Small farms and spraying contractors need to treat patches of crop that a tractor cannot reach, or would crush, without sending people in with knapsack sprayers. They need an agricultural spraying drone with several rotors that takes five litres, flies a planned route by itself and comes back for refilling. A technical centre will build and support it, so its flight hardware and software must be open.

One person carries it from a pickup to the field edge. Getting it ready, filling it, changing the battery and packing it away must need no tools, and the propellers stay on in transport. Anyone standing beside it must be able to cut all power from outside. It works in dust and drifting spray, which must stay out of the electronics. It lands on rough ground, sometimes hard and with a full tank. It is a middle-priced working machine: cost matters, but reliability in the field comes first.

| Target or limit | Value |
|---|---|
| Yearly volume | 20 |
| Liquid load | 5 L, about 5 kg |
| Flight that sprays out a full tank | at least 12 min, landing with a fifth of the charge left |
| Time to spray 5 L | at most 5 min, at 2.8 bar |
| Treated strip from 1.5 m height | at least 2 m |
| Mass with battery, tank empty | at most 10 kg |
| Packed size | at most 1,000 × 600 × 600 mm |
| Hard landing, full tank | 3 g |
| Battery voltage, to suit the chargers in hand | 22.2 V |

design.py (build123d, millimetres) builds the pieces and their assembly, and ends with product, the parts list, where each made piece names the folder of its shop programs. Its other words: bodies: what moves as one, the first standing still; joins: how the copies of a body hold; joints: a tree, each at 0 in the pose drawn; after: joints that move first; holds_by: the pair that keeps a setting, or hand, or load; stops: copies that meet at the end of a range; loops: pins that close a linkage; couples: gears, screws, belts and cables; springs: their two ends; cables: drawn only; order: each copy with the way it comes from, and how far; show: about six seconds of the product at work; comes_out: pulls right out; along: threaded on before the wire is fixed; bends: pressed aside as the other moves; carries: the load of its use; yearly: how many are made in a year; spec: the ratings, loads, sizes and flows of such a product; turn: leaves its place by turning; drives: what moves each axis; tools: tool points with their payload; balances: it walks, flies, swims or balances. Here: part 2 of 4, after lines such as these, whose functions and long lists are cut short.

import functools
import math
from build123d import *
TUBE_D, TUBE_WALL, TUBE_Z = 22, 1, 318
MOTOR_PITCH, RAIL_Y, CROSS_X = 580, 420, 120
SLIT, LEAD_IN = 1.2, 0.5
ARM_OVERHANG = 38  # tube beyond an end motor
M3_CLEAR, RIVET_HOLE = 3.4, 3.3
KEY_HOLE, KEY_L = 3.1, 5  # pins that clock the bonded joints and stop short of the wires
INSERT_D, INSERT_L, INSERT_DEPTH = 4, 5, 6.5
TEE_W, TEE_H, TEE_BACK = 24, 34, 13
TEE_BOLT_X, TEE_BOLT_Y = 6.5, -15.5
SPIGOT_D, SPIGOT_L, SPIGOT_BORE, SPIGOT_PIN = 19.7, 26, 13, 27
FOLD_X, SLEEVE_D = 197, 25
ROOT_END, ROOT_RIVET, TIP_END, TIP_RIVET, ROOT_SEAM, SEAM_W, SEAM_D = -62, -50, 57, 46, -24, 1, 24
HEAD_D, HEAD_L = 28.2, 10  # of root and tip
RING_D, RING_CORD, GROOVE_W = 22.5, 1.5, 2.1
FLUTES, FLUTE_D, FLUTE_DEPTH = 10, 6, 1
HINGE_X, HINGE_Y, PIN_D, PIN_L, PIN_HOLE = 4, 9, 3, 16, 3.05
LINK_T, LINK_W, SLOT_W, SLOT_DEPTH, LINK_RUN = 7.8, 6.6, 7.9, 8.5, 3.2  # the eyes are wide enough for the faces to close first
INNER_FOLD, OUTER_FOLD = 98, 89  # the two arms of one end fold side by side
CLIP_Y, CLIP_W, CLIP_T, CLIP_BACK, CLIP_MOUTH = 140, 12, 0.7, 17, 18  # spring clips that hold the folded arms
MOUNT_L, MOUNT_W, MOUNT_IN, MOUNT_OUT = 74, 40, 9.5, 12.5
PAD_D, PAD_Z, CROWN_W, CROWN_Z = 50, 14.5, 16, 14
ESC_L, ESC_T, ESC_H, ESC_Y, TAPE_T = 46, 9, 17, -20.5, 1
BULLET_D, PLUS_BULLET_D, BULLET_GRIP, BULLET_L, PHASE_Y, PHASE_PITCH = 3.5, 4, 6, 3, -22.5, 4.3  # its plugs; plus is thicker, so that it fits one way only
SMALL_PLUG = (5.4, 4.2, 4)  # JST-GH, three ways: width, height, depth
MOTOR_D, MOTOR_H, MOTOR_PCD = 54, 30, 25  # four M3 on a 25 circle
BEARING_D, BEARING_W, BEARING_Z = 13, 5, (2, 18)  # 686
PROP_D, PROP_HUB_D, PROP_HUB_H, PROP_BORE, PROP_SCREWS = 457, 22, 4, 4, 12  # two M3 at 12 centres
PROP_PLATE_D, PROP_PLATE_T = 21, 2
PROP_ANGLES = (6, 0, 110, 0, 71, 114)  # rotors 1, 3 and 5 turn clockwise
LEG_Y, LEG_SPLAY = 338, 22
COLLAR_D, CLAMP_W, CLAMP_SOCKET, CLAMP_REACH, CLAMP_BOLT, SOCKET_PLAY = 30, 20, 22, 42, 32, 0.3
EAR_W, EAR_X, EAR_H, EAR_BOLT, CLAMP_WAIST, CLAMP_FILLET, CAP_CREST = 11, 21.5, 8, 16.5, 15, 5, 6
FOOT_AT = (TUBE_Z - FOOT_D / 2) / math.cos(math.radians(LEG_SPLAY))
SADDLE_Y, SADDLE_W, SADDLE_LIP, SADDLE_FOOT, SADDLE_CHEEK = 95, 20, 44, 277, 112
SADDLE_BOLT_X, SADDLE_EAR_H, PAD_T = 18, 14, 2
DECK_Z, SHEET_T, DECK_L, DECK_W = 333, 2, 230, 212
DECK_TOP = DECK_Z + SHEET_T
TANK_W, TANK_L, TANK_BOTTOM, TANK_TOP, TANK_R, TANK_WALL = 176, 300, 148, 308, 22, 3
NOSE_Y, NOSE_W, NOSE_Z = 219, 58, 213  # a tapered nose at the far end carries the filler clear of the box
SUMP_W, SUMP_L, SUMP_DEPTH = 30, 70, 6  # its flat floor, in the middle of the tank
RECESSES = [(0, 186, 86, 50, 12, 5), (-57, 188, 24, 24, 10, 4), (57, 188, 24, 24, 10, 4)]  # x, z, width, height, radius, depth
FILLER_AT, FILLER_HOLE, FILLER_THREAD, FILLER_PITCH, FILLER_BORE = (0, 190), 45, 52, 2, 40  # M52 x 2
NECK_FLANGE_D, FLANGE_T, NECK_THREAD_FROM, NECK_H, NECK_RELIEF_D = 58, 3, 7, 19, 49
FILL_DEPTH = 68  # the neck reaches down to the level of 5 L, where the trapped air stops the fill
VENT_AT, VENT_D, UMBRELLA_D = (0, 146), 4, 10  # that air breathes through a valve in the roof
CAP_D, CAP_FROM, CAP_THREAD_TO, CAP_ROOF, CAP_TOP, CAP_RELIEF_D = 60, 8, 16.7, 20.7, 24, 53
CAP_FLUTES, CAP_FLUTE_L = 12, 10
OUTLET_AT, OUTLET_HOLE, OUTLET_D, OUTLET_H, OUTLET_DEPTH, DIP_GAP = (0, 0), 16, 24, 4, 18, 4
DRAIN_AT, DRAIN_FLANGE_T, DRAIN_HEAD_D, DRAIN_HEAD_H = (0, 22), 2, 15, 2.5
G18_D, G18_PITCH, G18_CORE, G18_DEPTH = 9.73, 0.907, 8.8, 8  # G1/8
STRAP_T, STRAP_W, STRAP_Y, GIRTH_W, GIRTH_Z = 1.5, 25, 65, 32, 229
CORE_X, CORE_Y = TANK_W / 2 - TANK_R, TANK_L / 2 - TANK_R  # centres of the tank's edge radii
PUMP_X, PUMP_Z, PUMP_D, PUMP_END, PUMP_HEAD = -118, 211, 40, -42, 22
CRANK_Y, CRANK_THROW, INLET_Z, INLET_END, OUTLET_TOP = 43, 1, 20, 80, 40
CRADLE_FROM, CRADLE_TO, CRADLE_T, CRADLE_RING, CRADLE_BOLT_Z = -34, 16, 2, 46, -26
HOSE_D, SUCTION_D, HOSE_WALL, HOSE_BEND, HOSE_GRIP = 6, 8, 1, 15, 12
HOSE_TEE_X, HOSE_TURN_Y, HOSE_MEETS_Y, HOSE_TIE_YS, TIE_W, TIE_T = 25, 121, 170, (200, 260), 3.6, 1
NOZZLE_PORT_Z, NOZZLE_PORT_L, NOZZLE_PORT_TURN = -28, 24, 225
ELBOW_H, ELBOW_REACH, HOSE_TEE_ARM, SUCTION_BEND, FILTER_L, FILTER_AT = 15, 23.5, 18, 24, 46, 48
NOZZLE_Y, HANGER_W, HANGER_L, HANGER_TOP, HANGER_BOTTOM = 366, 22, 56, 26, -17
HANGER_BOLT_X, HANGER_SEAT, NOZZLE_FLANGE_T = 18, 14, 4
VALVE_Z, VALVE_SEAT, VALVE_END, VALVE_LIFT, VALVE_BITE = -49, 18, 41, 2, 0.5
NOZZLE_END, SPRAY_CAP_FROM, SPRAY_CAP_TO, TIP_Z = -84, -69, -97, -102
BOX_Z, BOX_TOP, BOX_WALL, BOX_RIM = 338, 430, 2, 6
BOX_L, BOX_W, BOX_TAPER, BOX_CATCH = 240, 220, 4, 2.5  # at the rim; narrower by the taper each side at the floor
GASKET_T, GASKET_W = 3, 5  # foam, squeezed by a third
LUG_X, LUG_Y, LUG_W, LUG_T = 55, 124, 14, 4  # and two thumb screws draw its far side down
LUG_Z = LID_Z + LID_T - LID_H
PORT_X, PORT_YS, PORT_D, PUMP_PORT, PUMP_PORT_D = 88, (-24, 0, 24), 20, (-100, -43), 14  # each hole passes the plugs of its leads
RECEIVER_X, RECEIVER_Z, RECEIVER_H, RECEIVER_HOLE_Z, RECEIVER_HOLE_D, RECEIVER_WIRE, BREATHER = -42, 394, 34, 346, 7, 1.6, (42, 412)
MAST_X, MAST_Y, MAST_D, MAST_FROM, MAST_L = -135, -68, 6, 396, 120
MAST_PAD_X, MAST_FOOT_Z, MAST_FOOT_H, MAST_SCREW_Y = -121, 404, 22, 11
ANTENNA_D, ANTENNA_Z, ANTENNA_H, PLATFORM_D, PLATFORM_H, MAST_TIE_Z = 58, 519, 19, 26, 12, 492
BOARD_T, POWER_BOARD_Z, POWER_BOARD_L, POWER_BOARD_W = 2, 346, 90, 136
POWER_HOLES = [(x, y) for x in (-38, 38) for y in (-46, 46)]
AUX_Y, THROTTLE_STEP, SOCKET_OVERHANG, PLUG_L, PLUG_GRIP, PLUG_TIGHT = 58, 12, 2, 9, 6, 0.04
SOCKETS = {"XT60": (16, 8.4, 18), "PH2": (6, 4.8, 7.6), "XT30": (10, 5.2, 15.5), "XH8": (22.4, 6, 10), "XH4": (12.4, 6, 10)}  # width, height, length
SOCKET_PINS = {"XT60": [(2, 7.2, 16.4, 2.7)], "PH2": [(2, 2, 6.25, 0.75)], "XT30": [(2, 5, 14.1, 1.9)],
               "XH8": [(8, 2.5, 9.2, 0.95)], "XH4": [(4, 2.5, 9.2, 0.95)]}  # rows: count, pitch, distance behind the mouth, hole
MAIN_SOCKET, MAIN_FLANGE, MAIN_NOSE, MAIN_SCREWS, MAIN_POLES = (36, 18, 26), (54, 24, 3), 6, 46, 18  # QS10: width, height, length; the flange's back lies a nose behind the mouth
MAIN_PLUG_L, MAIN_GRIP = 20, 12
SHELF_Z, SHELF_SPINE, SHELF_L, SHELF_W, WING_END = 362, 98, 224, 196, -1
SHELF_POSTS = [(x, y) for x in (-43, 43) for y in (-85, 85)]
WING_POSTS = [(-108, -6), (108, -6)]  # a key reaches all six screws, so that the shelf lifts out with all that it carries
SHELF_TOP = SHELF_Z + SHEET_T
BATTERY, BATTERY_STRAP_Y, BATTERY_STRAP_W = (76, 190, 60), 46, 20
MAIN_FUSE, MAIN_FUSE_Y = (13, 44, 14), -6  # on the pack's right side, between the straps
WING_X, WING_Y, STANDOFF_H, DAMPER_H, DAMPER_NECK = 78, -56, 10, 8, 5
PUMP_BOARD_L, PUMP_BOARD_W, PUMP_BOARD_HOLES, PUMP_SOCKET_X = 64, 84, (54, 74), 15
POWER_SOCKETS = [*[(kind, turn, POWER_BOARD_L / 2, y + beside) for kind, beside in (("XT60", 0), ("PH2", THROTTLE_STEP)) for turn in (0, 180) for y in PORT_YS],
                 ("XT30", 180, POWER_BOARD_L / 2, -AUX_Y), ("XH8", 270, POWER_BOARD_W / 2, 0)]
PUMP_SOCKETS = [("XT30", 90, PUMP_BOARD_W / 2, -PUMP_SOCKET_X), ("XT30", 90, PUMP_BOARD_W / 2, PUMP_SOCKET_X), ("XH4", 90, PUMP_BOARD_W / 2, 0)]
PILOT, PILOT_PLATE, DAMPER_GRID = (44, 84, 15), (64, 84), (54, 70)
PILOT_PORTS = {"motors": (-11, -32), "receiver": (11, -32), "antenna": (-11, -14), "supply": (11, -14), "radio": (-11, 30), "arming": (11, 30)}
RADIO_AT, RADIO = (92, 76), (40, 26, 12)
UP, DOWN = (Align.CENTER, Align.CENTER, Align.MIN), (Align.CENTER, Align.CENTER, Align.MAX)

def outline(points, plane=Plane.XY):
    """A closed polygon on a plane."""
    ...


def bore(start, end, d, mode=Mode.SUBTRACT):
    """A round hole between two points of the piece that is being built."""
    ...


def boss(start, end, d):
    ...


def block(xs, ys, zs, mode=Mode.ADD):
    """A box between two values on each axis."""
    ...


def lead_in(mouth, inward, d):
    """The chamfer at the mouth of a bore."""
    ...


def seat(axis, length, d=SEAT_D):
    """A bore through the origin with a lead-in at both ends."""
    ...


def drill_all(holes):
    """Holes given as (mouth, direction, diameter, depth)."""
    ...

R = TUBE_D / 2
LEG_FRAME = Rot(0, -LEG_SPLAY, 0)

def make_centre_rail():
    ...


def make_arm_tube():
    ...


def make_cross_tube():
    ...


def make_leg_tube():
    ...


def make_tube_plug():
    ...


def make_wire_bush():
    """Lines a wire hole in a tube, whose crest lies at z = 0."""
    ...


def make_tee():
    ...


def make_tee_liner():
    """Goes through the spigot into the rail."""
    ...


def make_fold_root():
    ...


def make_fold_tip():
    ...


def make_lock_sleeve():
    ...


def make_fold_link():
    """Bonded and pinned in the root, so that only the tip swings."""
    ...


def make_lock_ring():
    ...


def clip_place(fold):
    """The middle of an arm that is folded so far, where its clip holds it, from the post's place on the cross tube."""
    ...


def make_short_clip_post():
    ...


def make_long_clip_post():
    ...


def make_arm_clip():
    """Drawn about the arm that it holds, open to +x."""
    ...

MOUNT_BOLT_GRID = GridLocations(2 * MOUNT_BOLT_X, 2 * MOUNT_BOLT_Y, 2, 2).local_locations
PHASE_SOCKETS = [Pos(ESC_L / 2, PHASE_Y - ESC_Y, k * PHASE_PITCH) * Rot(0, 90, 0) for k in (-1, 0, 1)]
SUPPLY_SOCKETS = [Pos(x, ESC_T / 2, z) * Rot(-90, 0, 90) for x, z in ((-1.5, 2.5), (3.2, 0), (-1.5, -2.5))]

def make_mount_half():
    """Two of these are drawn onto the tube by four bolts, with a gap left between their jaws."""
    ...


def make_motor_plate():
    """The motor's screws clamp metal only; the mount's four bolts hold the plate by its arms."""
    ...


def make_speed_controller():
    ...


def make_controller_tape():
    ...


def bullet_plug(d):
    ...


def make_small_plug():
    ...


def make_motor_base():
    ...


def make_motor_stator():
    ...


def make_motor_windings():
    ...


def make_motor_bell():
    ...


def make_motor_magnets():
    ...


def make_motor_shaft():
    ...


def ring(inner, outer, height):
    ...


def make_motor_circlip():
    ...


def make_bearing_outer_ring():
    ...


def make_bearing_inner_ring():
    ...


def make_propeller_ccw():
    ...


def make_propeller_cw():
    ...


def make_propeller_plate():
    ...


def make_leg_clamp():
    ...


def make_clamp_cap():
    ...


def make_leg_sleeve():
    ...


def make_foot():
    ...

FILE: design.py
def make_lid_gasket():
    with BuildPart() as gasket:
        with BuildSketch():
            RectangleRounded(BOX_L - 1, BOX_W - 1, 3)
            RectangleRounded(BOX_L - 1 - 2 * GASKET_W, BOX_W - 1 - 2 * GASKET_W, 1.5, mode=Mode.SUBTRACT)
        extrude(amount=GASKET_T)
    return gasket.part


def make_breather_patch():
    with BuildPart() as patch:
        Cylinder(5.5, 0.3, align=DOWN)
    return patch.part


def make_mast_foot():
    """Drawn about the mast's axis, at the height of its two screws."""
    wall = MAST_PAD_X - MAST_X
    with BuildPart() as foot:
        with BuildSketch():
            with Locations((wall - 1.5, 0)):
                Rectangle(3, 2 * MAST_SCREW_Y + 10)
            with Locations((wall / 2, 0)):
                Rectangle(wall, MAST_D + 7)
            Circle(MAST_D / 2 + 3.5)
        extrude(amount=MAST_FOOT_H / 2, both=True)
        bore((0, 0, MAST_FROM - MAST_FOOT_Z), (0, 0, MAST_FOOT_H), MAST_D + SOCKET_PLAY)
        lead_in((0, 0, MAST_FOOT_H / 2), (0, 0, -1), MAST_D + SOCKET_PLAY)
        for y in (-MAST_SCREW_Y, MAST_SCREW_Y):
            bore((0, y, 0), (wall, y, 0), M3_CLEAR)
    return foot.part


def make_mast():
    with BuildPart() as mast:
        Cylinder(MAST_D / 2, MAST_L, align=UP)
    return mast.part


PLATFORM_OUTSIDE = [(4.3, -PLATFORM_H), (6, -4), (PLATFORM_D / 2, -1.5), (PLATFORM_D / 2, 0)]
PLATFORM_FLOOR, PLATFORM_BORE = MAST_FROM + MAST_L - ANTENNA_Z, MAST_D + 0.1


def make_antenna_platform():
    with BuildPart() as platform:
        revolve(outline([(0, -PLATFORM_H), *PLATFORM_OUTSIDE, (0, 0)], Plane.XZ), Axis.Z)
        bore((0, 0, -PLATFORM_H), (0, 0, PLATFORM_FLOOR), PLATFORM_BORE)
    return platform.part


def make_satellite_receiver():
    r = ANTENNA_D / 2
    with BuildPart() as puck:
        with BuildSketch(Plane.XZ):
            with BuildLine():
                Polyline((0, ANTENNA_H), (0, 0), (PLATFORM_D / 2 + 2, 0))
                Spline((PLATFORM_D / 2 + 2, 0), (r - 4, 3), (r, 8), tangents=((1, 0), (0, 1)))
                Spline((r, 8), (r - 10, ANTENNA_H - 3), (0, ANTENNA_H), tangents=((0, 1), (-1, 0)))
            make_face()
        revolve(axis=Axis.Z)
        boss((4 - r, 0, 7), (-r - 3, 0, 7), 6)  # cable sleeve
    return puck.part


def make_mast_tie():
    with BuildPart() as tie:
        with BuildSketch():
            with Locations((-1.8, 0)):
                SlotCenterToCenter(3.6, MAST_D + 2)
                SlotCenterToCenter(3.6, MAST_D, mode=Mode.SUBTRACT)
            with Locations((-1.8, -MAST_D / 2 - 2.5)):
                RectangleRounded(4.6, 4, 0.6)
        extrude(amount=2.4, both=True)
    return tie.part


# ---- Tank

def rounded(sections, radius):
    """A convex core through sections (y, width, floor, roof), grown by a radius."""
    with BuildPart() as body:
        for y, width, floor, roof in sections:
            with BuildSketch(Plane.XZ.offset(-y)):
                with Locations((0, (floor + roof) / 2)):
                    Rectangle(width, roof - floor)
        loft(ruled=True)
        offset(amount=radius, kind=Kind.ARC)
    return body.part


SUMP_Z = TANK_BOTTOM - SUMP_DEPTH
TANK_CORES = [  # the body with its nose, and the sump
    [*[(s * CORE_Y, 2 * CORE_X, TANK_BOTTOM + TANK_R, TANK_TOP - TANK_R) for s in (-1, 1)], (NOSE_Y, NOSE_W, NOSE_Z, TANK_TOP - TANK_R)],
    [(s * SUMP_L / 2, SUMP_W, SUMP_Z + TANK_R, GIRTH_Z) for s in (-1, 1)]]


def recess(x, z, width, height, radius, depth, more):
    with BuildPart() as dent:
        with Locations((x, depth - TANK_L / 2 - 20, z)):
            Box(width + 2 * more, 40 + 2 * more, height + 2 * more)
        fillet(dent.edges(), radius + more)
    return dent.part


def tank_skin(inset=0):
    """The tank as a solid, so far inside its outer face."""
    with BuildPart() as skin:
        for core in TANK_CORES:
            add(rounded(core, TANK_R - inset))
        for sizes in RECESSES:
            add(recess(*sizes, inset), mode=Mode.SUBTRACT)
    return skin.part


TANK_HOLES = [*[((*at, TANK_TOP), (0, 0, -1), d, 2 * TANK_WALL) for at, d in ((FILLER_AT, FILLER_HOLE), (OUTLET_AT, OUTLET_HOLE), (VENT_AT, VENT_D))],
              ((*DRAIN_AT, SUMP_Z), (0, 0, 1), OUTLET_HOLE, 2 * TANK_WALL)]


def make_tank():
    with BuildPart() as tank:
        add(tank_skin())
        add(tank_skin(TANK_WALL), mode=Mode.SUBTRACT)
        drill_all(TANK_HOLES)
    return tank.part


NECK_PILOT_D, OUTLET_PILOT_D = FILLER_HOLE - 0.4, OUTLET_HOLE - 0.4
CAP_FLUTE_CIRCLE = CAP_D / 2 - FLUTE_DEPTH + FLUTE_D / 2


def make_filler_neck():
    r, pilot = FILLER_THREAD / 2, NECK_PILOT_D / 2
    with BuildPart() as neck:
        revolve(outline([(FILLER_BORE / 2, -FILL_DEPTH), (pilot - LEAD_IN, -FILL_DEPTH), (pilot, LEAD_IN - FILL_DEPTH), (pilot, 0), (NECK_FLANGE_D / 2, 0), (NECK_FLANGE_D / 2, FLANGE_T),
                         (NECK_RELIEF_D / 2, FLANGE_T), (NECK_RELIEF_D / 2, NECK_THREAD_FROM), (r, NECK_THREAD_FROM), (r, NECK_H - 1.5), (r - 1.5, NECK_H), (FILLER_BORE / 2, NECK_H)], Plane.XZ), Axis.Z)
    return neck.part


def make_filler_cap():
    r = FILLER_THREAD / 2
    with BuildPart() as cap:
        revolve(outline([(r, CAP_FROM), (CAP_D / 2 - 0.5, CAP_FROM), (CAP_D / 2, CAP_FROM + 0.5), (CAP_D / 2, CAP_TOP - 1), (CAP_D / 2 - 1, CAP_TOP), (0, CAP_TOP), (0, CAP_ROOF),
                         (CAP_RELIEF_D / 2, CAP_ROOF), (CAP_RELIEF_D / 2, CAP_THREAD_TO), (r, CAP_THREAD_TO)], Plane.XZ), Axis.Z)
        with BuildSketch(Plane.XY.offset(CAP_TOP)):
            with PolarLocations(CAP_FLUTE_CIRCLE, CAP_FLUTES):
                Circle(FLUTE_D / 2)
        extrude(amount=-CAP_FLUTE_L, mode=Mode.SUBTRACT)
    return cap.part


def make_vent_valve():
    """Stands on the tank's roof. Its duckbill lets air in; its umbrella holds the head of a full filler neck."""
    r, roof, rim = VENT_D / 2 + 0.25, -TANK_WALL, UMBRELLA_D / 2
    with BuildPart() as valve:
        revolve(outline([(1, 1.5), (r, 1.5), (rim, 0.5), (rim, 0), (r, 0), (r, roof), (r + 0.2, roof), (r - 0.5, roof - 2), (0.6, roof - 6), (0, roof - 6), (0, roof - 5), (1, roof - 1)], Plane.XZ), Axis.Z)
        with PolarLocations(r, 2):
            Box(1.5, 1.2, TANK_WALL + 2, align=DOWN, mode=Mode.SUBTRACT)  # flutes that lead the air under the umbrella
    return valve.part


def make_cap_gasket():
    return ring(FILLER_BORE - 1, CAP_RELIEF_D - 0.4, PAD_T)


def make_outlet_boss():
    pilot, thread_end = OUTLET_PILOT_D / 2, OUTLET_H - G18_DEPTH
    with BuildPart() as outlet:
        revolve(outline([(SUCTION_D / 2, -OUTLET_DEPTH), (pilot - LEAD_IN, -OUTLET_DEPTH), (pilot, LEAD_IN - OUTLET_DEPTH), (pilot, 0), (OUTLET_D / 2, 0), (OUTLET_D / 2, OUTLET_H - 0.5),
                         (OUTLET_D / 2 - 0.5, OUTLET_H), (G18_D / 2, OUTLET_H), (G18_D / 2, thread_end), (G18_CORE / 2, thread_end), (G18_CORE / 2, thread_end - 3), (SUCTION_D / 2, thread_end - 3)], Plane.XZ), Axis.Z)
    return outlet.part


def make_drain_boss():
    """Drawn about the outside of the sump's floor, z outward; it ends flush inside."""
    pilot = OUTLET_PILOT_D / 2
    with BuildPart() as drain:
        revolve(outline([(G18_D / 2, -TANK_WALL), (pilot - LEAD_IN, -TANK_WALL), (pilot, LEAD_IN - TANK_WALL), (pilot, 0), (OUTLET_D / 2, 0), (OUTLET_D / 2, DRAIN_FLANGE_T),
                         (G18_D / 2, DRAIN_FLANGE_T)], Plane.XZ), Axis.Z)
    return drain.part


def make_drain_plug():
    with BuildPart() as plug:
        Cylinder(DRAIN_HEAD_D / 2, DRAIN_HEAD_H, align=UP)
        Cylinder(G18_D / 2, DRAIN_FLANGE_T + TANK_WALL, align=DOWN)
        with BuildSketch(Plane.XY.offset(DRAIN_HEAD_H)):
            RegularPolygon(2.5, 6, major_radius=False)
        extrude(amount=-5, mode=Mode.SUBTRACT)
    return plug.part


def make_elbow():
    with BuildPart() as elbow:
        with BuildSketch():
            RegularPolygon(6.5, 6, major_radius=False)
        extrude(amount=5)
        boss((0, 0, -6), (0, 0, 0), G18_D)
        boss((0, 0, 5), (0, 0, ELBOW_H), 12)
        boss((7, 0, ELBOW_H), (-ELBOW_REACH, 0, ELBOW_H), 15)
        bore((0, 0, -6), (0, 0, ELBOW_H + 2), 5.6)
        bore((0, 0, ELBOW_H), (-ELBOW_REACH, 0, ELBOW_H), 5.6)
        bore((HOSE_GRIP - ELBOW_REACH, 0, ELBOW_H), (-ELBOW_REACH, 0, ELBOW_H), SUCTION_D)
    return elbow.part


DIP_END, SUCTION_Z = SUMP_Z + TANK_WALL + DIP_GAP, TANK_TOP + OUTLET_H + ELBOW_H
SUCTION_TOP, SUCTION_LOW = Vector(-TANK_W / 2 - 8, HOSE_TURN_Y, SUCTION_Z), Vector(PUMP_X, HOSE_TURN_Y, PUMP_Z + INLET_Z)
FILTER = Plane(SUCTION_TOP, x_dir=(0, 1, 0), z_dir=SUCTION_LOW - SUCTION_TOP).offset(FILTER_AT)


def make_line_filter():
    with BuildPart() as housing:
        side = [(2.5, FILTER_L / 2 - HOSE_GRIP), (SUCTION_D / 2, FILTER_L / 2 - HOSE_GRIP), (SUCTION_D / 2, FILTER_L / 2), (7, FILTER_L / 2), (7, 12), (8, 11)]
        screen = [(2.5, 9), (6.5, 9)]
        revolve(outline([*side, *[(r, -z) for r, z in side[::-1]], *[(r, -z) for r, z in screen], *screen[::-1]], Plane.XZ), Axis.Z)
    return housing.part


def hose(corners, d, bend=HOSE_BEND):
    with BuildPart() as piece:
        with BuildLine() as way:
            FilletPolyline(*corners, radius=bend) if len(corners) > 2 else Line(*corners)
        with BuildSketch(Plane(corners[0], z_dir=Vector(corners[1]) - Vector(corners[0]))):
            Circle(d / 2)
            Circle(d / 2 - HOSE_WALL, mode=Mode.SUBTRACT)
        sweep(path=way.wire())
    return piece.part


def make_dip_tube():
    return hose([(*OUTLET_AT, DIP_END), (*OUTLET_AT, TANK_TOP - OUTLET_DEPTH + 10)], SUCTION_D)


def make_suction_hose():
    return hose([(OUTLET_AT[0], OUTLET_AT[1] + ELBOW_REACH - HOSE_GRIP, SUCTION_Z), (OUTLET_AT[0], HOSE_TURN_Y, SUCTION_Z), SUCTION_TOP, FILTER.offset(HOSE_GRIP - FILTER_L / 2).origin], SUCTION_D, SUCTION_BEND)


def make_inlet_hose():
    return hose([FILTER.offset(FILTER_L / 2 - HOSE_GRIP).origin, SUCTION_LOW, (PUMP_X, INLET_END - HOSE_GRIP, SUCTION_LOW.Z)], SUCTION_D, SUCTION_BEND)


def make_feed_hose():
    top = PUMP_Z + OUTLET_TOP
    return hose([(PUMP_X, CRANK_Y, top - HOSE_GRIP), (PUMP_X, CRANK_Y, top + 17), (-TANK_W / 2 - 4, CRANK_Y, TUBE_Z), (HOSE_TEE_X + HOSE_GRIP - HOSE_TEE_ARM, CRANK_Y, TUBE_Z)], HOSE_D)


NOZZLE_PORT = Plane(Pos(0, 0, NOZZLE_PORT_Z) * Rot(0, 0, NOZZLE_PORT_TURN) * Rot(0, 90, 0))


def nozzle_hose(s):
    """From the tee to a cross tube, along its inner side, under the leg's clamp and into the nozzle."""
    beside, bend, end = -R - HOSE_D / 2, NOZZLE_PORT.offset(NOZZLE_PORT_L + 9).origin, NOZZLE_PORT.offset(NOZZLE_PORT_L - HOSE_GRIP).origin
    run = [(beside, HOSE_MEETS_Y - NOZZLE_Y, 0), (beside, -85, 0), (bend.X, -55, -4), bend, end]
    return hose([(HOSE_TEE_X, CRANK_Y + s * (HOSE_TEE_ARM - HOSE_GRIP), TUBE_Z), (HOSE_TEE_X, s * HOSE_TURN_Y, TUBE_Z),
                 *[(s * (CROSS_X + x), s * (NOZZLE_Y + y), TUBE_Z + z) for x, y, z in run]], HOSE_D)


def make_hose_tie():
    """Round a cross tube and the hose beside it."""
    reach, small = R + HOSE_D / 2, HOSE_D / 2
    touch = math.degrees(math.acos((small - R) / reach))
    with BuildPart() as tie:
        with BuildSketch(Plane.XZ):
            for more, mode in ((TIE_T, Mode.ADD), (0, Mode.SUBTRACT)):
                with BuildLine():
                    large, little = CenterArc((0, 0), R + more, -touch, 2 * touch), CenterArc((-reach, 0), small + more, touch, 360 - 2 * touch)
                    Line(large @ 1, little @ 0)
                    Line(little @ 1, large @ 0)
                make_face(mode=mode)
        extrude(amount=TIE_W / 2, both=True)
        block((-reach - small - 4, -reach - small - TIE_T / 2), (-3, 3), (-2.5, 2.5))  # head
    return tie.part


def make_hose_tee():
    top = DECK_Z - TUBE_Z
    with BuildPart() as tee:
        boss((0, 0, 0), (0, 0, top), 8)  # mounting lug
        boss((0, -HOSE_TEE_ARM, 0), (0, HOSE_TEE_ARM, 0), 12)
        boss((0, 0, 0), (-HOSE_TEE_ARM, 0, 0), 11)
        bore((0, -HOSE_TEE_ARM, 0), (0, HOSE_TEE_ARM, 0), 4.4)
        bore((0, 0, 0), (-HOSE_TEE_ARM, 0, 0), 4)
        for way in map(Vector, ((0, 1, 0), (0, -1, 0), (-1, 0, 0))):
            bore(way * (HOSE_TEE_ARM - HOSE_GRIP), way * HOSE_TEE_ARM, HOSE_D)
        bore((0, 0, top), (0, 0, top - 8), 3)
    return tee.part


def make_tank_strap():
    half = TANK_W / 2 + STRAP_T + 0.05  # it lies over the girth strap
    with BuildPart() as strap:
        with BuildSketch(Plane.XZ) as loop:
            for more, mode in ((STRAP_T, Mode.ADD), (0, Mode.SUBTRACT)):
                with Locations((0, (TANK_BOTTOM + DECK_TOP) / 2)):
                    side = Rectangle(2 * (half + more), DECK_TOP - TANK_BOTTOM + 2 * more, mode=Mode.PRIVATE)
                side = side.face().fillet_2d(TANK_R + STRAP_T + more, side.vertices().group_by(Axis.Y)[0])
                add(side.fillet_2d(STRAP_T + more, side.vertices().group_by(Axis.Y)[-1]), mode=mode)
        extrude(amount=STRAP_W / 2, both=True)
        block((-half - 2 * STRAP_T, -half - STRAP_T), (-STRAP_W / 2, STRAP_W / 2), (GIRTH_Z - 45, GIRTH_Z + 55))  # hook-and-loop end
    return strap.part


def make_girth_strap():
    plan = [(-CORE_X, -CORE_Y), (CORE_X, -CORE_Y), (CORE_X, CORE_Y), (NOSE_W / 2, NOSE_Y), (-NOSE_W / 2, NOSE_Y), (-CORE_X, CORE_Y)]
    front = -TANK_L / 2 - STRAP_T
    with BuildPart() as strap:
        with BuildSketch():
            for more, mode in ((STRAP_T, Mode.ADD), (0, Mode.SUBTRACT)):
                x = -TANK_W / 2 - more
                add(offset(outline(plan), TANK_R + more, mode=Mode.PRIVATE), mode=mode)
                add(outline([(0, CRADLE_FROM - 14), (0, CRADLE_TO + 14), (x, CRADLE_TO + 14), (x - CRADLE_T, CRADLE_TO + 1), (x - CRADLE_T, CRADLE_FROM - 1), (x, CRADLE_FROM - 14)]), mode=mode)  # over the pump cradle
        extrude(amount=GIRTH_W / 2, both=True)
        block((-CORE_X, 44), (front - 2, front), (1 - GIRTH_W / 2, 1 + GIRTH_W / 2))  # hook-and-loop end, folded back
        with BuildSketch(Plane.XZ.offset(-front)):
            with Locations((55, 0)):
                RectangleRounded(16, GIRTH_W + 4, 3)  # ring
                RectangleRounded(8, GIRTH_W - 2, 1, mode=Mode.SUBTRACT)
        extrude(amount=2.5)
    return strap.part


# ---- Pump, drawn about its shaft

def make_pump_cradle():
    wall, band = -TANK_W / 2 - PUMP_X, GIRTH_Z - PUMP_Z
    middle, width = (CRADLE_FROM + CRADLE_TO) / 2, 30
    with BuildPart() as cradle:
        block((wall - 8, wall), (CRADLE_FROM, CRADLE_TO), (-20, band + GIRTH_W / 2 + 6))
        with BuildSketch(Plane.XZ.offset(-middle)):
            Circle(CRADLE_RING / 2)
            with Locations((wall / 2, 0)):
                Rectangle(wall, 26)
            with Locations((0, CRADLE_BOLT_Z / 2 - 2.5)):
                RectangleRounded(EAR_W, 5 - CRADLE_BOLT_Z, 1)
        extrude(amount=width / 2, both=True)
        with Locations((0, middle, 0)):
            seat(Axis.Y, width, PUMP_D + 0.1)
        block((-SLIT / 2, SLIT / 2), (CRADLE_FROM, CRADLE_TO), (-CRADLE_RING, 0), Mode.SUBTRACT)
        bore((-EAR_W, middle, CRADLE_BOLT_Z), (EAR_W, middle, CRADLE_BOLT_Z), M3_CLEAR)
        block((wall - CRADLE_T - STRAP_T - 1, wall - CRADLE_T), (CRADLE_FROM, CRADLE_TO), (band - GIRTH_W / 2 - 0.5, band + GIRTH_W / 2 + 0.5), Mode.SUBTRACT)  # tunnel for the girth strap
    return cradle.part


def make_pump_motor():
    r = PUMP_D / 2
    with BuildPart() as can:
        revolve(outline([(0, PUMP_END), (r - 7, PUMP_END), (r - 2, PUMP_END + 2), (r, PUMP_END + 7), (r, PUMP_HEAD), (0, PUMP_HEAD)]), Axis.Y)
        bore((0, PUMP_END + 8, 0), (0, PUMP_HEAD - 5, 0), PUMP_D - 3)
        revolve(outline([(13.5, -20), (r - 1.5, -20), (r - 1.5, 12), (13.5, 12)]), Axis.Y)  # magnets
        bore((0, PUMP_END + 2, 0), (0, PUMP_HEAD, 0), 4.05)
    return can.part


def make_pump_head():
    with BuildPart() as head:
        block((-20, 20), (PUMP_HEAD, INLET_END - 16), (-18, 27))
        fillet(head.edges().filter_by(Axis.Y), 6)
        boss((0, CRANK_Y, 0), (0, CRANK_Y, OUTLET_TOP), 13)
        boss((0, CRANK_Y, INLET_Z), (0, INLET_END, INLET_Z), 13)
        boss((0, CRANK_Y, INLET_Z), (-27, CRANK_Y, INLET_Z), 12)  # housing of the bypass valve
        block((-12, 12), (PUMP_HEAD, CRANK_Y + 12), (-12, 13), Mode.SUBTRACT)  # crankcase
        bore((0, CRANK_Y, 0), (0, CRANK_Y, INLET_Z + 3), 22)  # chamber
        bore((0, CRANK_Y, 0), (0, CRANK_Y, OUTLET_TOP), HOSE_D - 2 * HOSE_WALL)
        bore((0, CRANK_Y, OUTLET_TOP - HOSE_GRIP), (0, CRANK_Y, OUTLET_TOP), HOSE_D)
        bore((0, CRANK_Y, INLET_Z), (0, INLET_END, INLET_Z), 4)
        bore((0, INLET_END - HOSE_GRIP, INLET_Z), (0, INLET_END, INLET_Z), SUCTION_D)
    return head.part


def make_pump_rotor():
    with BuildPart() as rotor:
        boss((0, PUMP_END + 2.1, 0), (0, CRANK_Y, 0), 4)
        boss((0, -18, 0), (0, 10, 0), 26)
        with Locations(*[Rot(0, 72 * k, 0) * Pos(11, -4, 0) for k in range(5)]):
            Box(6, 28, 2.5, mode=Mode.SUBTRACT)  # armature slots
        boss((0, -31, 0), (0, -22, 0), 10)  # commutator
        boss((0, 10, 0), (0, PUMP_HEAD - 5.1, 0), 7)
        boss((CRANK_THROW, CRANK_Y - 3, 0), (CRANK_THROW, CRANK_Y + 3, 0), 12)  # eccentric
    return rotor.part


def make_pump_diaphragm():
    with BuildPart() as yoke:
        block((-10, 10), (CRANK_Y - 3, CRANK_Y + 3), (-9, 9))
        block((-7.5, 7.5), (CRANK_Y - 3, CRANK_Y + 3), (-6.03, 6.03), Mode.SUBTRACT)
        boss((0, CRANK_Y, 9), (0, CRANK_Y, 14.5), 5)
        boss((0, CRANK_Y, 14.5), (0, CRANK_Y, 16.5), 21.94)
    return yoke.part


# ---- Nozzle and its hanger, drawn about the cross tube's centre; the anti-drip valve points to +y

def hanger(outline_points):
    with BuildPart() as half:
        extrude(outline(outline_points + [(-x, z) for x, z in outline_points[::-1]], Plane.XZ), HANGER_W / 2, both=True)
        fillet(half.edges().filter_by(Axis.Y).filter_by(lambda e: abs(e.center().Z) > SLIT), 2)
        seat(Axis.Y, HANGER_W)
        for x in (-HANGER_BOLT_X, HANGER_BOLT_X):
            bore((x, 0, HANGER_BOTTOM), (x, 0, HANGER_TOP), M3_CLEAR)
    return half.part


def make_hanger_cap():
    with BuildPart() as cap:
        add(hanger([(HANGER_L / 2, SLIT / 2), (HANGER_L / 2, 6), (15, HANGER_TOP)]))
        for x in (-HANGER_BOLT_X, HANGER_BOLT_X):
            bore((x, 0, HANGER_SEAT), (x, 0, HANGER_TOP), 6.4)
        for s in (-1, 1):
            block((-11, 11), (s * 4, s * HANGER_W), (R + 4, HANGER_TOP - 3), Mode.SUBTRACT)
    return cap.part


def make_hanger_saddle():
    with BuildPart() as saddle:
        add(hanger([(HANGER_L / 2, -SLIT / 2), (HANGER_L / 2, -8), (HANGER_L / 2 - 3, HANGER_BOTTOM)]))
    return saddle.part


def make_nozzle_body():
    under, feed = HANGER_BOTTOM - NOZZLE_FLANGE_T, VALVE_Z + 8
    with BuildPart() as body:
        with BuildSketch(Plane.XY.offset(under)):
            RectangleRounded(2 * HANGER_BOLT_X + 10, HANGER_W, 5)
            with GridLocations(2 * HANGER_BOLT_X, 0, 2, 1):
                Circle(M3_CLEAR / 2, mode=Mode.SUBTRACT)
        extrude(amount=NOZZLE_FLANGE_T)
        revolve(outline([(0, under), (10.5, under), (10.5, VALVE_Z + 14), (11.5, VALVE_Z + 11), (11.5, SPRAY_CAP_FROM + 6), (9.5, SPRAY_CAP_FROM + 3), (9.5, NOZZLE_END), (0, NOZZLE_END)], Plane.XZ), Axis.Z)
        boss((0, 0, VALVE_Z), (0, VALVE_END - 11, VALVE_Z), 24.4)
        bore((0, VALVE_SEAT - 4, VALVE_Z), (0, VALVE_END, VALVE_Z), 21)
        boss((0, VALVE_SEAT - 4, VALVE_Z), (0, VALVE_SEAT + VALVE_BITE, VALVE_Z), 8)  # valve seat, pressed into the diaphragm
        mouth = NOZZLE_PORT.offset(NOZZLE_PORT_L).origin
        boss(NOZZLE_PORT.origin, mouth, 11)  # push-in port
        bore(NOZZLE_PORT.offset(NOZZLE_PORT_L - HOSE_GRIP).origin, mouth, HOSE_D)
        bore(NOZZLE_PORT.origin, mouth, 3.6)
        bore((0, 0, NOZZLE_PORT_Z + 2), (0, 0, feed - 2), 4)
        bore((0, 0, feed), (0, VALVE_SEAT - 4, feed), 3.6)
        bore((0, 0, VALVE_Z), (0, VALVE_SEAT + VALVE_BITE, VALVE_Z), 3.6)
        bore((0, 0, VALVE_Z + 2), (0, 0, NOZZLE_END), 4)
        bore((0, 0, VALVE_Z - 13), (0, 0, NOZZLE_END), 14)
    return body.part


def make_valve_diaphragm():
    with BuildPart() as disc:
        boss((0, VALVE_SEAT, VALVE_Z), (0, VALVE_SEAT + 3, VALVE_Z), 22.2)  # its rim is squeezed in the bore
        boss((0, VALVE_SEAT, VALVE_Z), (0, VALVE_END - 3 - VALVE_LIFT, VALVE_Z), 5)
    return disc.part


def make_valve_spring():
    return ring(6.4, 8, VALVE_END - VALVE_SEAT - 6)


def make_valve_cap():
    with BuildPart() as cap:
        with BuildSketch(Plane.XZ.offset(-VALVE_END)):
            with Locations((0, VALVE_Z)):
                Circle(13.2)
                with PolarLocations(12.6, 8):
                    Circle(1.8)  # grip ribs
        extrude(amount=17)
        bore((0, 0, VALVE_Z), (0, VALVE_END - 11, VALVE_Z), 24.4)
        bore((0, 0, VALVE_Z), (0, VALVE_END - 3, VALVE_Z), 9)
        bore((0, 0, VALVE_Z + 3), (0, VALVE_END, VALVE_Z + 3), 1)  # vent behind the diaphragm
    return cap.part


def make_nozzle_strainer():
    with BuildPart() as strainer:
        revolve(outline([(0, NOZZLE_END + 18), (5, NOZZLE_END + 18), (5, NOZZLE_END), (9.4, NOZZLE_END), (9.4, NOZZLE_END - 2), (4, NOZZLE_END - 2), (4, NOZZLE_END + 17), (0, NOZZLE_END + 17)], Plane.XZ), Axis.Z)
        with Locations((0, 0, NOZZLE_END + 9)):
            with PolarLocations(4.5, 4):
                Box(3, 4, 12, mode=Mode.SUBTRACT)  # windows that carry the mesh
    return strainer.part


def make_nozzle_tip():
    top = NOZZLE_END - 2
    with BuildPart() as tip:
        revolve(outline([(2, top), (7.5, top), (7.5, top - 2.5), (6, top - 2.5), (6, TIP_Z + 1), (5, TIP_Z), (0.5, TIP_Z), (0.5, TIP_Z + 3), (2, TIP_Z + 4.5)], Plane.XZ), Axis.Z)
        extrude(outline([(-0.8, TIP_Z), (0.8, TIP_Z), (0, TIP_Z + 2.2)], Plane.XZ), 7, both=True, mode=Mode.SUBTRACT)  # vee that spreads the fan
    return tip.part


def make_spray_cap():
    shoulder = NOZZLE_END - 2
    with BuildPart() as cap:
        with BuildSketch(Plane.XY.offset(SPRAY_CAP_FROM)):
            Circle(16)
        extrude(amount=SPRAY_CAP_TO - SPRAY_CAP_FROM)
        fillet(cap.edges().filter_by(GeomType.CIRCLE), 3)
        wing = [(15, SPRAY_CAP_FROM - 1), (20, SPRAY_CAP_FROM - 4), (22.5, SPRAY_CAP_FROM - 10), (22.5, SPRAY_CAP_TO + 3), (21, SPRAY_CAP_TO + 1.5)]
        extrude(outline(wing + [(-x, z) for x, z in wing[::-1]], Plane.XZ), 2.5, both=True)
        bore((0, 0, SPRAY_CAP_FROM), (0, 0, shoulder), 19)
        bore((0, 0, shoulder), (0, 0, shoulder - 2.5), 15)
        bore((0, 0, shoulder), (0, 0, SPRAY_CAP_TO), 12)
    return cap.part


# ---- Inside the box

def make_shelf():
    near = -SHELF_W / 2
    with BuildPart() as shelf:
        with BuildSketch() as plan:
            with Locations((0, near)):
                Rectangle(SHELF_SPINE, BATTERY[1] / 2 - near, align=(Align.CENTER, Align.MIN))
            for s in (-1, 1):
                with Locations((s * (SHELF_L + BATTERY[0]) / 4, (near + WING_END) / 2)):
                    Rectangle((SHELF_L - BATTERY[0]) / 2, WING_END - near)
            fillet(plan.vertices(), 3)
            RectangleRounded(52, 56, 8, mode=Mode.SUBTRACT)
            with GridLocations(2 * WING_X, 0, 2, 1), Locations((0, WING_Y)):
                RectangleRounded(40, 58, 8, mode=Mode.SUBTRACT)
            with GridLocations(BATTERY[0] + STRAP_T, 2 * BATTERY_STRAP_Y, 2, 2):
                RectangleRounded(4.5, BATTERY_STRAP_W + 3, 1, mode=Mode.SUBTRACT)
            with Locations(*SHELF_POSTS, *WING_POSTS):
                Circle(M3_CLEAR / 2, mode=Mode.SUBTRACT)
            with Locations((-WING_X, WING_Y)), GridLocations(*PUMP_BOARD_HOLES, 2, 2):
                Circle(M3_CLEAR / 2, mode=Mode.SUBTRACT)
            with Locations((WING_X, WING_Y)), GridLocations(*DAMPER_GRID, 2, 2):
                Circle(DAMPER_NECK / 2, mode=Mode.SUBTRACT)
        extrude(amount=SHEET_T)
    return shelf.part


def make_battery_pad():
    with BuildPart() as pad:
        with BuildSketch():
            RectangleRounded(BATTERY[0] - 4, BATTERY[1] - 2, 3)
        extrude(amount=PAD_T)
    return pad.part


def make_battery():
    with BuildPart() as pack:
        Box(*BATTERY, align=UP)
        fillet(pack.edges(), 3)
    return pack.part


def make_main_fuse():
    """Sleeved with its two lugs; its back lies on the pack, whose plus lead enters there."""
    with BuildPart() as fuse:
        Box(*MAIN_FUSE, align=(Align.MIN, Align.CENTER, Align.CENTER))
        fillet(fuse.edges().filter_by(Axis.Y), 1.5)
    return fuse.part


def make_battery_strap():
    height = SHEET_T + PAD_T + BATTERY[2]
    with BuildPart() as strap:
        with BuildSketch(Plane.XZ):
            with Locations((0, height / 2)):
                RectangleRounded(BATTERY[0] + 2 * STRAP_T, height + 2 * STRAP_T, 2 * STRAP_T)
                RectangleRounded(BATTERY[0], height, STRAP_T, mode=Mode.SUBTRACT)
        extrude(amount=BATTERY_STRAP_W / 2, both=True)
        block((-30, 30), (-BATTERY_STRAP_W / 2, BATTERY_STRAP_W / 2), (height + STRAP_T, height + 2 * STRAP_T))  # hook-and-loop end
    return strap.part


def make_autopilot_plate():
    with BuildPart() as plate:
        with BuildSketch():
            RectangleRounded(*PILOT_PLATE, 5)
            RectangleRounded(24, 50, 6, mode=Mode.SUBTRACT)
            with GridLocations(*DAMPER_GRID, 2, 2):
                Circle(DAMPER_NECK / 2, mode=Mode.SUBTRACT)
        extrude(amount=SHEET_T)
    return plate.part


def make_damper():
    neck, half = DAMPER_NECK / 2, DAMPER_H / 2
    with BuildPart() as damper:
        side = [(neck - 1, half + SHEET_T + 1.5), (neck + 0.7, half + SHEET_T), (neck, half + SHEET_T), (neck, half), (4, half), (5, half - 2.5)]
        revolve(outline(side + [(r, -z) for r, z in side[::-1]], Plane.XZ), Axis.Z)
    return damper.part


def make_autopilot():
    with BuildPart() as case:
        with BuildSketch():
            RectangleRounded(*PILOT[:2], 5)
        extrude(amount=PILOT[2])
        chamfer(case.edges().group_by(Axis.Z)[-1], 1)
        with Locations(*[(x, y, PILOT[2]) for x, y in PILOT_PORTS.values()]):
            Box(12, 4.5, 4, align=DOWN, mode=Mode.SUBTRACT)  # JST-GH sockets
    return case.part


def make_signal_plug():
    with BuildPart() as plug:
        Box(12 + PLUG_TIGHT, 4.5 + PLUG_TIGHT, 4, align=DOWN)
        Box(13, 5, 2, align=UP)
    return plug.part


def make_telemetry_radio():
    with BuildPart() as radio:
        Box(*RADIO, align=UP)
        fillet(radio.edges().filter_by(Axis.Z), 3)
        boss((13, 0, RADIO[2]), (13, 0, RADIO[2] + 14), 9)
        boss((13, 0, RADIO[2]), (13, 0, RADIO[2] + 70), 6)  # aerial
    return radio.part


RECEIVER_SOCKET = Pos(0, -RECEIVER_H / 2, 3) * Rot(90, 0, 0)

def make_radio_receiver():
    with BuildPart() as receiver:
        Box(17, RECEIVER_H, 6, align=UP)
        fillet(receiver.edges().filter_by(Axis.Y), 1.5)
        with Locations((0, 4, 6)):
            Box(7, 7, 1, align=UP)
        with Locations((0, -11, 6)):
            Box(10, 6, 2, align=UP)  # pin header
        with Locations(RECEIVER_SOCKET):
            Box(*SMALL_PLUG, align=DOWN, mode=Mode.SUBTRACT)
    return receiver.part


def make_arming_button():
    with BuildPart() as button:
        revolve(outline([(0, 1.8), (4.5, 1.8), (4.5, 1.5), (6.2, 1.5), (7, 0.7), (7, 0), (6, 0), (6, -12), (5, -12), (5, -18), (0, -18)], Plane.XZ), Axis.Z)
        for x in (-2.5, 2.5):
            block((x - 0.25, x + 0.25), (-1.1, 1.1), (-23, -18))
    return button.part


def hexagon(across, height, hole):
    with BuildPart() as piece:
        with BuildSketch():
            RegularPolygon(across / 2, 6, major_radius=False)
            Circle(hole / 2, mode=Mode.SUBTRACT)
        extrude(amount=height)
    return piece.part


def grommet(hole, leads):
    """For a panel below z = 0: a slit plug that is closed round its leads (y, diameter) and then pushed in."""
    flange = 1.2
    with BuildPart() as piece:
        with Locations((0, 0, flange / 2), (0, 0, -BOX_WALL - flange / 2)):
            Cylinder(hole / 2 + min(flange, hole / 12), flange)
        fillet(piece.edges(), 0.4 * flange)
        Cylinder(hole / 2, BOX_WALL, align=DOWN)
        for y, d in leads:
            with Locations((0, y, 0)):
                Hole(d / 2)
    return piece.part


def pins(kind):
    """A socket's solder pins: x and y from its mouth, and the hole in the board."""
    return [(-back, (k - (count - 1) / 2) * pitch, hole) for count, pitch, back, hole in SOCKET_PINS[kind] for k in range(count)]


def board(length, width, holes, sockets):
    with BuildPart() as piece:
        with BuildSketch():
            RectangleRounded(length, width, 3)
            with Locations(*holes):
                Circle(1.6, mode=Mode.SUBTRACT)
            for kind, turn, edge, along in sockets:
                for x, y, hole in pins(kind):
                    with Locations(Rot(0, 0, turn) * Pos(edge + SOCKET_OVERHANG + x, along + y)):
                        Circle(hole / 2, mode=Mode.SUBTRACT)
        extrude(amount=BOARD_T)
    return piece.part


PUMP_HOLES = [(s * PUMP_BOARD_HOLES[0] / 2, t * PUMP_BOARD_HOLES[1] / 2) for s in (-1, 1) for t in (-1, 1)]


def make_power_board():
    return board(POWER_BOARD_L, POWER_BOARD_W, POWER_HOLES, POWER_SOCKETS)


def make_pump_board():
    return board(PUMP_BOARD_L, PUMP_BOARD_W, PUMP_HOLES, PUMP_SOCKETS)


def keyed(width, height, plane=Plane.YZ):
    """A connector's section, with one side bevelled so that it mates one way only."""
    key = height / 4
    return outline([(-width / 2, -height / 2), (width / 2 - key, -height / 2), (width / 2, key - height / 2), (width / 2, height / 2 - key), (width / 2 - key, height / 2), (-width / 2, height / 2)], plane)


def socket(kind):
    """Lies on a board, its mouth at the origin and open to +x."""
    width, height, length = SOCKETS[kind]
    with BuildPart() as piece:
        block((-length, 0), (-width / 2, width / 2), (-height / 2, height / 2))
        extrude(keyed(width - 1.6, height - 1.6), PLUG_GRIP, dir=(-1, 0, 0), mode=Mode.SUBTRACT)
        for x, y, hole in pins(kind):
            boss((x, y, 0), (x, y, -height / 2 - BOARD_T - 1), hole - 0.25)
    return piece.part


def plug(kind):
    width, height, _ = SOCKETS[kind]
    with BuildPart() as piece:
        extrude(keyed(width, height), PLUG_L, dir=(1, 0, 0))
        extrude(keyed(width - 1.6 + PLUG_TIGHT, height - 1.6 + PLUG_TIGHT), PLUG_GRIP, dir=(-1, 0, 0))
    return piece.part


def make_main_socket():
    """Drawn about the back of its flange, open to +z."""
    width, height, length = MAIN_SOCKET
    with BuildPart() as piece:
        with BuildSketch(Plane.XY.offset(MAIN_NOSE)):
            RectangleRounded(width, height, 3)
        extrude(amount=-length)
        with BuildSketch():
            RectangleRounded(*MAIN_FLANGE[:2], 3)
            with GridLocations(MAIN_SCREWS, 0, 2, 1):
                Circle(M3_CLEAR / 2, mode=Mode.SUBTRACT)
        extrude(amount=MAIN_FLANGE[2])
        extrude(keyed(width - 3, height - 3, Plane.XY.offset(MAIN_NOSE)), MAIN_GRIP, dir=(0, 0, -1), mode=Mode.SUBTRACT)
    return piece.part


def make_battery_plug():
    width, height, _ = MAIN_SOCKET
    with BuildPart() as piece:
        with BuildSketch():
            RectangleRounded(width, height, 3)
        extrude(amount=MAIN_PLUG_L)
        extrude(keyed(width - 3 + PLUG_TIGHT, height - 3 + PLUG_TIGHT, Plane.XY), MAIN_GRIP, dir=(0, 0, -1))
    return piece.part


def make_isolator_key():
    """A plug whose two poles are bridged inside a pull handle."""
    with BuildPart() as piece:
        add(make_battery_plug())
        with BuildSketch(Plane.XY.offset(MAIN_PLUG_L)):
            RectangleRounded(MAIN_SOCKET[0], MAIN_SOCKET[1] + 8, 5)
        extrude(amount=8)
    return piece.part


# ---- Standard fasteners

def screw(length, head="cap"):
    """M3 to ISO 4762 (cap) or ISO 7380 (button)."""
    crown = {"cap": [(2.75, 0), (2.75, 2.7), (2.5, 3)], "button": [(2.85, 0), (2.85, 0.25), (2.3, 1), (1.3, 1.65)]}[head]
    top = crown[-1][1]
    with BuildPart() as piece:
        revolve(outline([(0, -length), (1.15, -length), (1.5, 0.35 - length), (1.5, 0), *crown, (0, top)], Plane.XZ), Axis.Z)
        with BuildSketch(Plane.XY.offset(top)):
            RegularPolygon(1.25 if head == "cap" else 1, 6, major_radius=False)
        extrude(amount=-0.55 * top, mode=Mode.SUBTRACT)
    return piece.part


def make_tapping_screw():
    """ST2.9 x 9.5, pan head."""
    with BuildPart() as piece:
        revolve(outline([(0, -9.5), (0.3, -9.5), (1.45, -7.2), (1.45, 0), (2.75, 0), (2.75, 1.4), (1.8, 2.4), (0, 2.4)], Plane.XZ), Axis.Z)
        with Locations((0, 0, 2.4)), PolarLocations(0, 2, angular_range=180):
            Box(3, 0.7, 1.5, align=DOWN, mode=Mode.SUBTRACT)
    return piece.part


def make_thumb_screw():
    """DIN 464, M3 x 10."""
    with BuildPart() as piece:
        revolve(outline([(0, -10), (1.2, -10), (1.5, -9.7), (1.5, 0), (3, 0), (3, 5), (5.7, 5), (6, 5.3), (6, 7.2), (5.7, 7.5), (0, 7.5)], Plane.XZ), Axis.Z)
        with Locations((0, 0, 5)), PolarLocations(6, 34):
            Box(0.6, 0.6, 2.5, rotation=(0, 0, 45), align=UP, mode=Mode.SUBTRACT)  # knurl
    return piece.part


def make_lock_nut():
    with BuildPart() as nut:
        add(hexagon(5.5, 2.4, 3))
        revolve(outline([(1.5, 2.4), (2.6, 2.4), (2.6, 3.4), (2.2, 4), (1.5, 4)], Plane.XZ), Axis.Z)
    return nut.part


def make_rivet():
    grip = SLEEVE_D / 2 - R + TUBE_WALL
    with BuildPart() as rivet:
        revolve(outline([(1, 1.3), (2.2, 1.05), (3.35, 0.45), (3.35, 0), (1.6, 0), (1.6, -grip - 0.3), (2.3, -grip - 1.3), (1.7, -grip - 3.2), (0, -grip - 3.2), (0, 0.4), (1, 0.4)], Plane.XZ), Axis.Z)
    return rivet.part


def pin(length):
    with BuildPart() as piece:
        Cylinder(PIN_D / 2, length, align=UP)
        chamfer(piece.edges().filter_by(GeomType.CIRCLE), 0.3)
    return piece.part


def make_insert():
    with BuildPart() as insert:
        Cylinder(INSERT_D / 2, INSERT_L, align=DOWN)
        Hole(1.5)
    return insert.part


# ---- Places. The frame is the same after half a turn about z.

HALF_TURN, FLIP = Rot(0, 0, 180), Rot(180, 0, 0)
TO_X, TO_MINUS_X, TO_Y, TO_MINUS_Y = Rot(0, 90, 0), Rot(0, -90, 0), Rot(-90, 0, 0), Rot(90, 0, 0)  # turn a fastener's head that way


def both(places):
    return [*places, *[HALF_TURN * p for p in places]]


def each(places, *inside):
    return [p * q for p in places for q in inside]


RAILS = both([Pos(0, -RAIL_Y, TUBE_Z)])
CROSSES = both([Pos(CROSS_X, 0, TUBE_Z)])
TEES = each(RAILS, Pos(-CROSS_X, 0, 0), Pos(CROSS_X, 0, 0))
FOLDS = each(RAILS, Pos(-FOLD_X, 0, 0) * Rot(0, 180, 0), Pos(FOLD_X, 0, 0))
STATIONS = each(RAILS, *[Pos(k * MOTOR_PITCH, 0, 0) for k in (-1, 0, 1)])
ARM_ROTORS, LEAD_SIDES = (1, 3, 4, 6), (1, -1, 1, -1, -1, 1)  # the rotor on each fold; the end of each mount where the motor's leads loop
MOTORS = [p * Pos(0, 0, PAD_Z) * Rot(0, 0, 90 - 90 * side) for p, side in zip(STATIONS, LEAD_SIDES)]
BELLS = [Pos(p.position) * Rot(0, 0, angle) for p, angle in zip(MOTORS, PROP_ANGLES)]
MOUNT_BOLTS = each(STATIONS, *MOUNT_BOLT_GRID)
CONTROLLERS = [p * Pos(0, ESC_Y, 0) * Rot(0, 90 - 90 * side, 0) for p, side in zip(STATIONS, LEAD_SIDES)]
FOLD_ANGLES, CROSS_OF_TEE = (OUTER_FOLD, INNER_FOLD, OUTER_FOLD, INNER_FOLD), (2, 1, 1, 2)  # for each fold, and the tee beside it
POSTS = [CROSSES[k - 1] * Pos(0, CLIP_Y if angle == OUTER_FOLD else -CLIP_Y, 0) * (FLIP if angle == OUTER_FOLD else Pos()) for k, angle in zip(CROSS_OF_TEE, FOLD_ANGLES)]
POST_BOLTS = [CROSSES[k - 1] * Pos(-SADDLE_BOLT_X, CLIP_Y if angle == OUTER_FOLD else -CLIP_Y, 0) for k, angle in zip(CROSS_OF_TEE, FOLD_ANGLES)]
CLIPS = [post * clip_place(angle) for post, angle in zip(POSTS, FOLD_ANGLES)]
TEE_BOLTS = each(TEES, Pos(-TEE_BOLT_X, TEE_BOLT_Y, 0), Pos(TEE_BOLT_X, TEE_BOLT_Y, 0))
LEGS = each(each(CROSSES, Pos(0, -LEG_Y, 0), Pos(0, LEG_Y, 0)), LEG_FRAME)
SADDLES = each(CROSSES, Pos(0, -SADDLE_Y, 0), Pos(0, SADDLE_Y, 0))
NOZZLES = each(CROSSES, Pos(0, NOZZLE_Y, 0))
HANGER_BOLTS = each(NOZZLES, Pos(-HANGER_BOLT_X, 0, 0), Pos(HANGER_BOLT_X, 0, 0))
PUMP, FILLER, OUTLET, DRAIN = Pos(PUMP_X, 0, PUMP_Z), Pos(*FILLER_AT, TANK_TOP), Pos(*OUTLET_AT, TANK_TOP), Pos(*DRAIN_AT, SUMP_Z) * FLIP
CRADLE_BOLT = PUMP * Pos(0, (CRADLE_FROM + CRADLE_TO) / 2, CRADLE_BOLT_Z) * TO_MINUS_X
POWER_BOARD, PUMP_BOARD = Pos(0, 0, POWER_BOARD_Z), Pos(-WING_X, WING_Y, SHELF_TOP + STANDOFF_H)
PILOT_BASE = Pos(WING_X, WING_Y, SHELF_TOP + DAMPER_H)
PILOT_PLUGS = {name: PILOT_BASE * Pos(x, y, SHEET_T + PILOT[2]) for name, (x, y) in PILOT_PORTS.items()}
MAST_SCREWS = [Pos(MAST_PAD_X, MAST_Y + s * MAST_SCREW_Y, MAST_FOOT_Z) * TO_MINUS_X for s in (-1, 1)]
LID_SCREWS = [Pos(x, LUG_Y, LUG_Z) for x in (-LUG_X, LUG_X)]

MOUTHS = {kind: [base * Rot(0, 0, turn) * Pos(edge + SOCKET_OVERHANG, along, BOARD_T + SOCKETS[kind][1] / 2)
                 for base, sockets in ((POWER_BOARD, POWER_SOCKETS), (PUMP_BOARD, PUMP_SOCKETS)) for k, turn, edge, along in sockets if k == kind] for kind in SOCKETS}

if __name__ == "__main__":
    def put(piece, places, *inside):
        return [p * piece for p in (each(places, *inside) if inside else places)]

    nut, insert, rivet, dowel, key = make_lock_nut(), make_insert(), make_rivet(), pin(PIN_L), pin(KEY_L)
    button_6, button_8, cap_16, cap_20 = screw(6, "button"), screw(8, "button"), screw(16), screw(20)
    bullet, small_plug = bullet_plug(BULLET_D), make_small_plug()
    assembly = Compound(children=[
        *put(make_centre_rail(), RAILS),  # Centre rail
        *put(make_cross_tube(), CROSSES),  # Cross tube
        *put(make_tee(), TEES),  # Tee
        *put(make_tee_liner(), TEES),  # Tee liner
        *put(screw(40), TEE_BOLTS, Pos(0, 0, TEE_H / 2)),  # Tee bolt
        *put(nut, TEE_BOLTS, Pos(0, 0, -TEE_H / 2) * FLIP),  # Tee nut
        *put(key, TEES, Pos(0, SPIGOT_PIN, SPIGOT_BORE / 2)),  # Spigot pin
        *put(make_wire_bush(), each(CROSSES, *[Pos(-R, y, 0) * TO_MINUS_X for y in PORT_YS]) + each(STATIONS, Pos(0, -R, 0) * TO_MINUS_Y)),  # Wire bush
        *put(make_fold_root(), FOLDS),  # Fold root
        *put(make_fold_tip(), FOLDS),  # Fold tip
        *put(make_lock_sleeve(), FOLDS),  # Lock sleeve
        *put(make_lock_ring(), FOLDS, Pos(-HEAD_L - GROOVE_W / 2, 0, 0) * TO_X),  # Lock ring
        *put(make_fold_link(), FOLDS, Pos(0, HINGE_Y, -LINK_T / 2)),  # Fold link
        *put(dowel, FOLDS, Pos(-HINGE_X, HINGE_Y, -PIN_L / 2)),  # Link pin
        *put(dowel, FOLDS, Pos(HINGE_X, HINGE_Y, -PIN_L / 2)),  # Hinge pin
        *put(rivet, FOLDS, Pos(ROOT_RIVET, -SLEEVE_D / 2, 0) * TO_MINUS_Y),  # Root rivet
        *put(rivet, FOLDS, Pos(TIP_RIVET, -SLEEVE_D / 2, 0) * TO_MINUS_Y),  # Tip rivet
        *put(make_arm_tube(), FOLDS, Pos(MOTOR_PITCH - FOLD_X, 0, 0)),  # Arm tube
        *put(make_tube_plug(), FOLDS, Pos(MOTOR_PITCH - FOLD_X + ARM_OVERHANG, 0, 0)),  # Tube plug
        *put(make_short_clip_post(), POSTS[1::2]),  # Short clip post
        *put(make_long_clip_post(), POSTS[0::2]),  # Long clip post
        *put(cap_20, POST_BOLTS, Pos(0, 0, SADDLE_EAR_H / 2)),  # Post bolt
        *put(nut, POST_BOLTS, Pos(0, 0, -SADDLE_EAR_H / 2) * FLIP),  # Post nut
        *put(make_arm_clip(), CLIPS),  # Arm clip
        *put(make_tapping_screw(), CLIPS, Pos(CLIP_T - CLIP_BACK, 0, 0) * TO_X),  # Clip screw
        *put(make_mount_half(), STATIONS, Pos(), Rot(0, 180, 0)),  # Mount half
        *put(make_motor_plate(), STATIONS, Pos(0, 0, MOUNT_OUT)),  # Motor plate
        *put(screw(35), MOUNT_BOLTS, Pos(0, 0, PAD_Z)),  # Mount bolt
        *put(nut, MOUNT_BOLTS, Pos(0, 0, -MOUNT_OUT) * FLIP),  # Mount nut
        *put(make_controller_tape(), STATIONS, Pos(0, ESC_Y, -MOUNT_IN)),  # Controller tape
        *put(make_speed_controller(), CONTROLLERS),  # Speed controller
        *put(bullet, CONTROLLERS, *PHASE_SOCKETS),  # Phase plug
        *put(bullet, CONTROLLERS, SUPPLY_SOCKETS[0]),  # Minus plug
        *put(bullet_plug(PLUS_BULLET_D), CONTROLLERS, SUPPLY_SOCKETS[2]),  # Plus plug
        *put(small_plug, CONTROLLERS, SUPPLY_SOCKETS[1]),  # Throttle plug
        *put(button_8, STATIONS, *each(PolarLocations(MOTOR_PCD / 2, 4, 45).local_locations, Pos(0, 0, MOUNT_OUT) * FLIP)),  # Motor screw
        *put(make_motor_base(), MOTORS),  # Motor base
        *put(make_motor_stator(), MOTORS),  # Motor stator
        *put(make_motor_windings(), MOTORS),  # Motor windings
        *put(make_bearing_outer_ring(), MOTORS, *[Pos(0, 0, z) for z in BEARING_Z]),  # Bearing outer ring
        *put(make_bearing_inner_ring(), BELLS, *[Pos(0, 0, z) for z in BEARING_Z]),  # Bearing inner ring
        *put(make_motor_bell(), BELLS),  # Motor bell
        *put(make_motor_magnets(), BELLS),  # Motor magnets
        *put(make_motor_shaft(), BELLS),  # Motor shaft
        *put(make_motor_circlip(), BELLS, Pos(0, 0, BEARING_Z[0])),  # Motor circlip
        *put(make_propeller_cw(), BELLS[0::2], Pos(0, 0, MOTOR_H)),  # Propeller CW
        *put(make_propeller_ccw(), BELLS[1::2], Pos(0, 0, MOTOR_H)),  # Propeller CCW
        *put(make_propeller_plate(), BELLS, Pos(0, 0, MOTOR_H + PROP_HUB_H)),  # Propeller plate
        *put(screw(10, "button"), BELLS, *[Pos(s * PROP_SCREWS / 2, 0, MOTOR_H + PROP_HUB_H + PROP_PLATE_T) for s in (-1, 1)]),  # Propeller screw
        *put(make_leg_clamp(), LEGS),  # Leg clamp
        *put(make_clamp_cap(), LEGS),  # Clamp cap
        *put(cap_16, LEGS, Pos(-EAR_BOLT, 0, EAR_H), Pos(EAR_BOLT, 0, EAR_H)),  # Clamp screw
        *put(key, LEGS, Pos(0, 0, COLLAR_D / 2 - KEY_L)),  # Clamp pin
        *put(make_leg_sleeve(), LEGS),  # Leg sleeve
        *put(make_leg_tube(), LEGS),  # Leg tube
        *put(make_foot(), LEGS, Pos(0, 0, -FOOT_AT)),  # Foot
        *put(screw(25), LEGS, Pos(0, -CLAMP_W / 2, -CLAMP_BOLT) * TO_MINUS_Y),  # Sleeve bolt
        *put(nut, LEGS, Pos(0, CLAMP_W / 2, -CLAMP_BOLT) * TO_Y),  # Sleeve nut
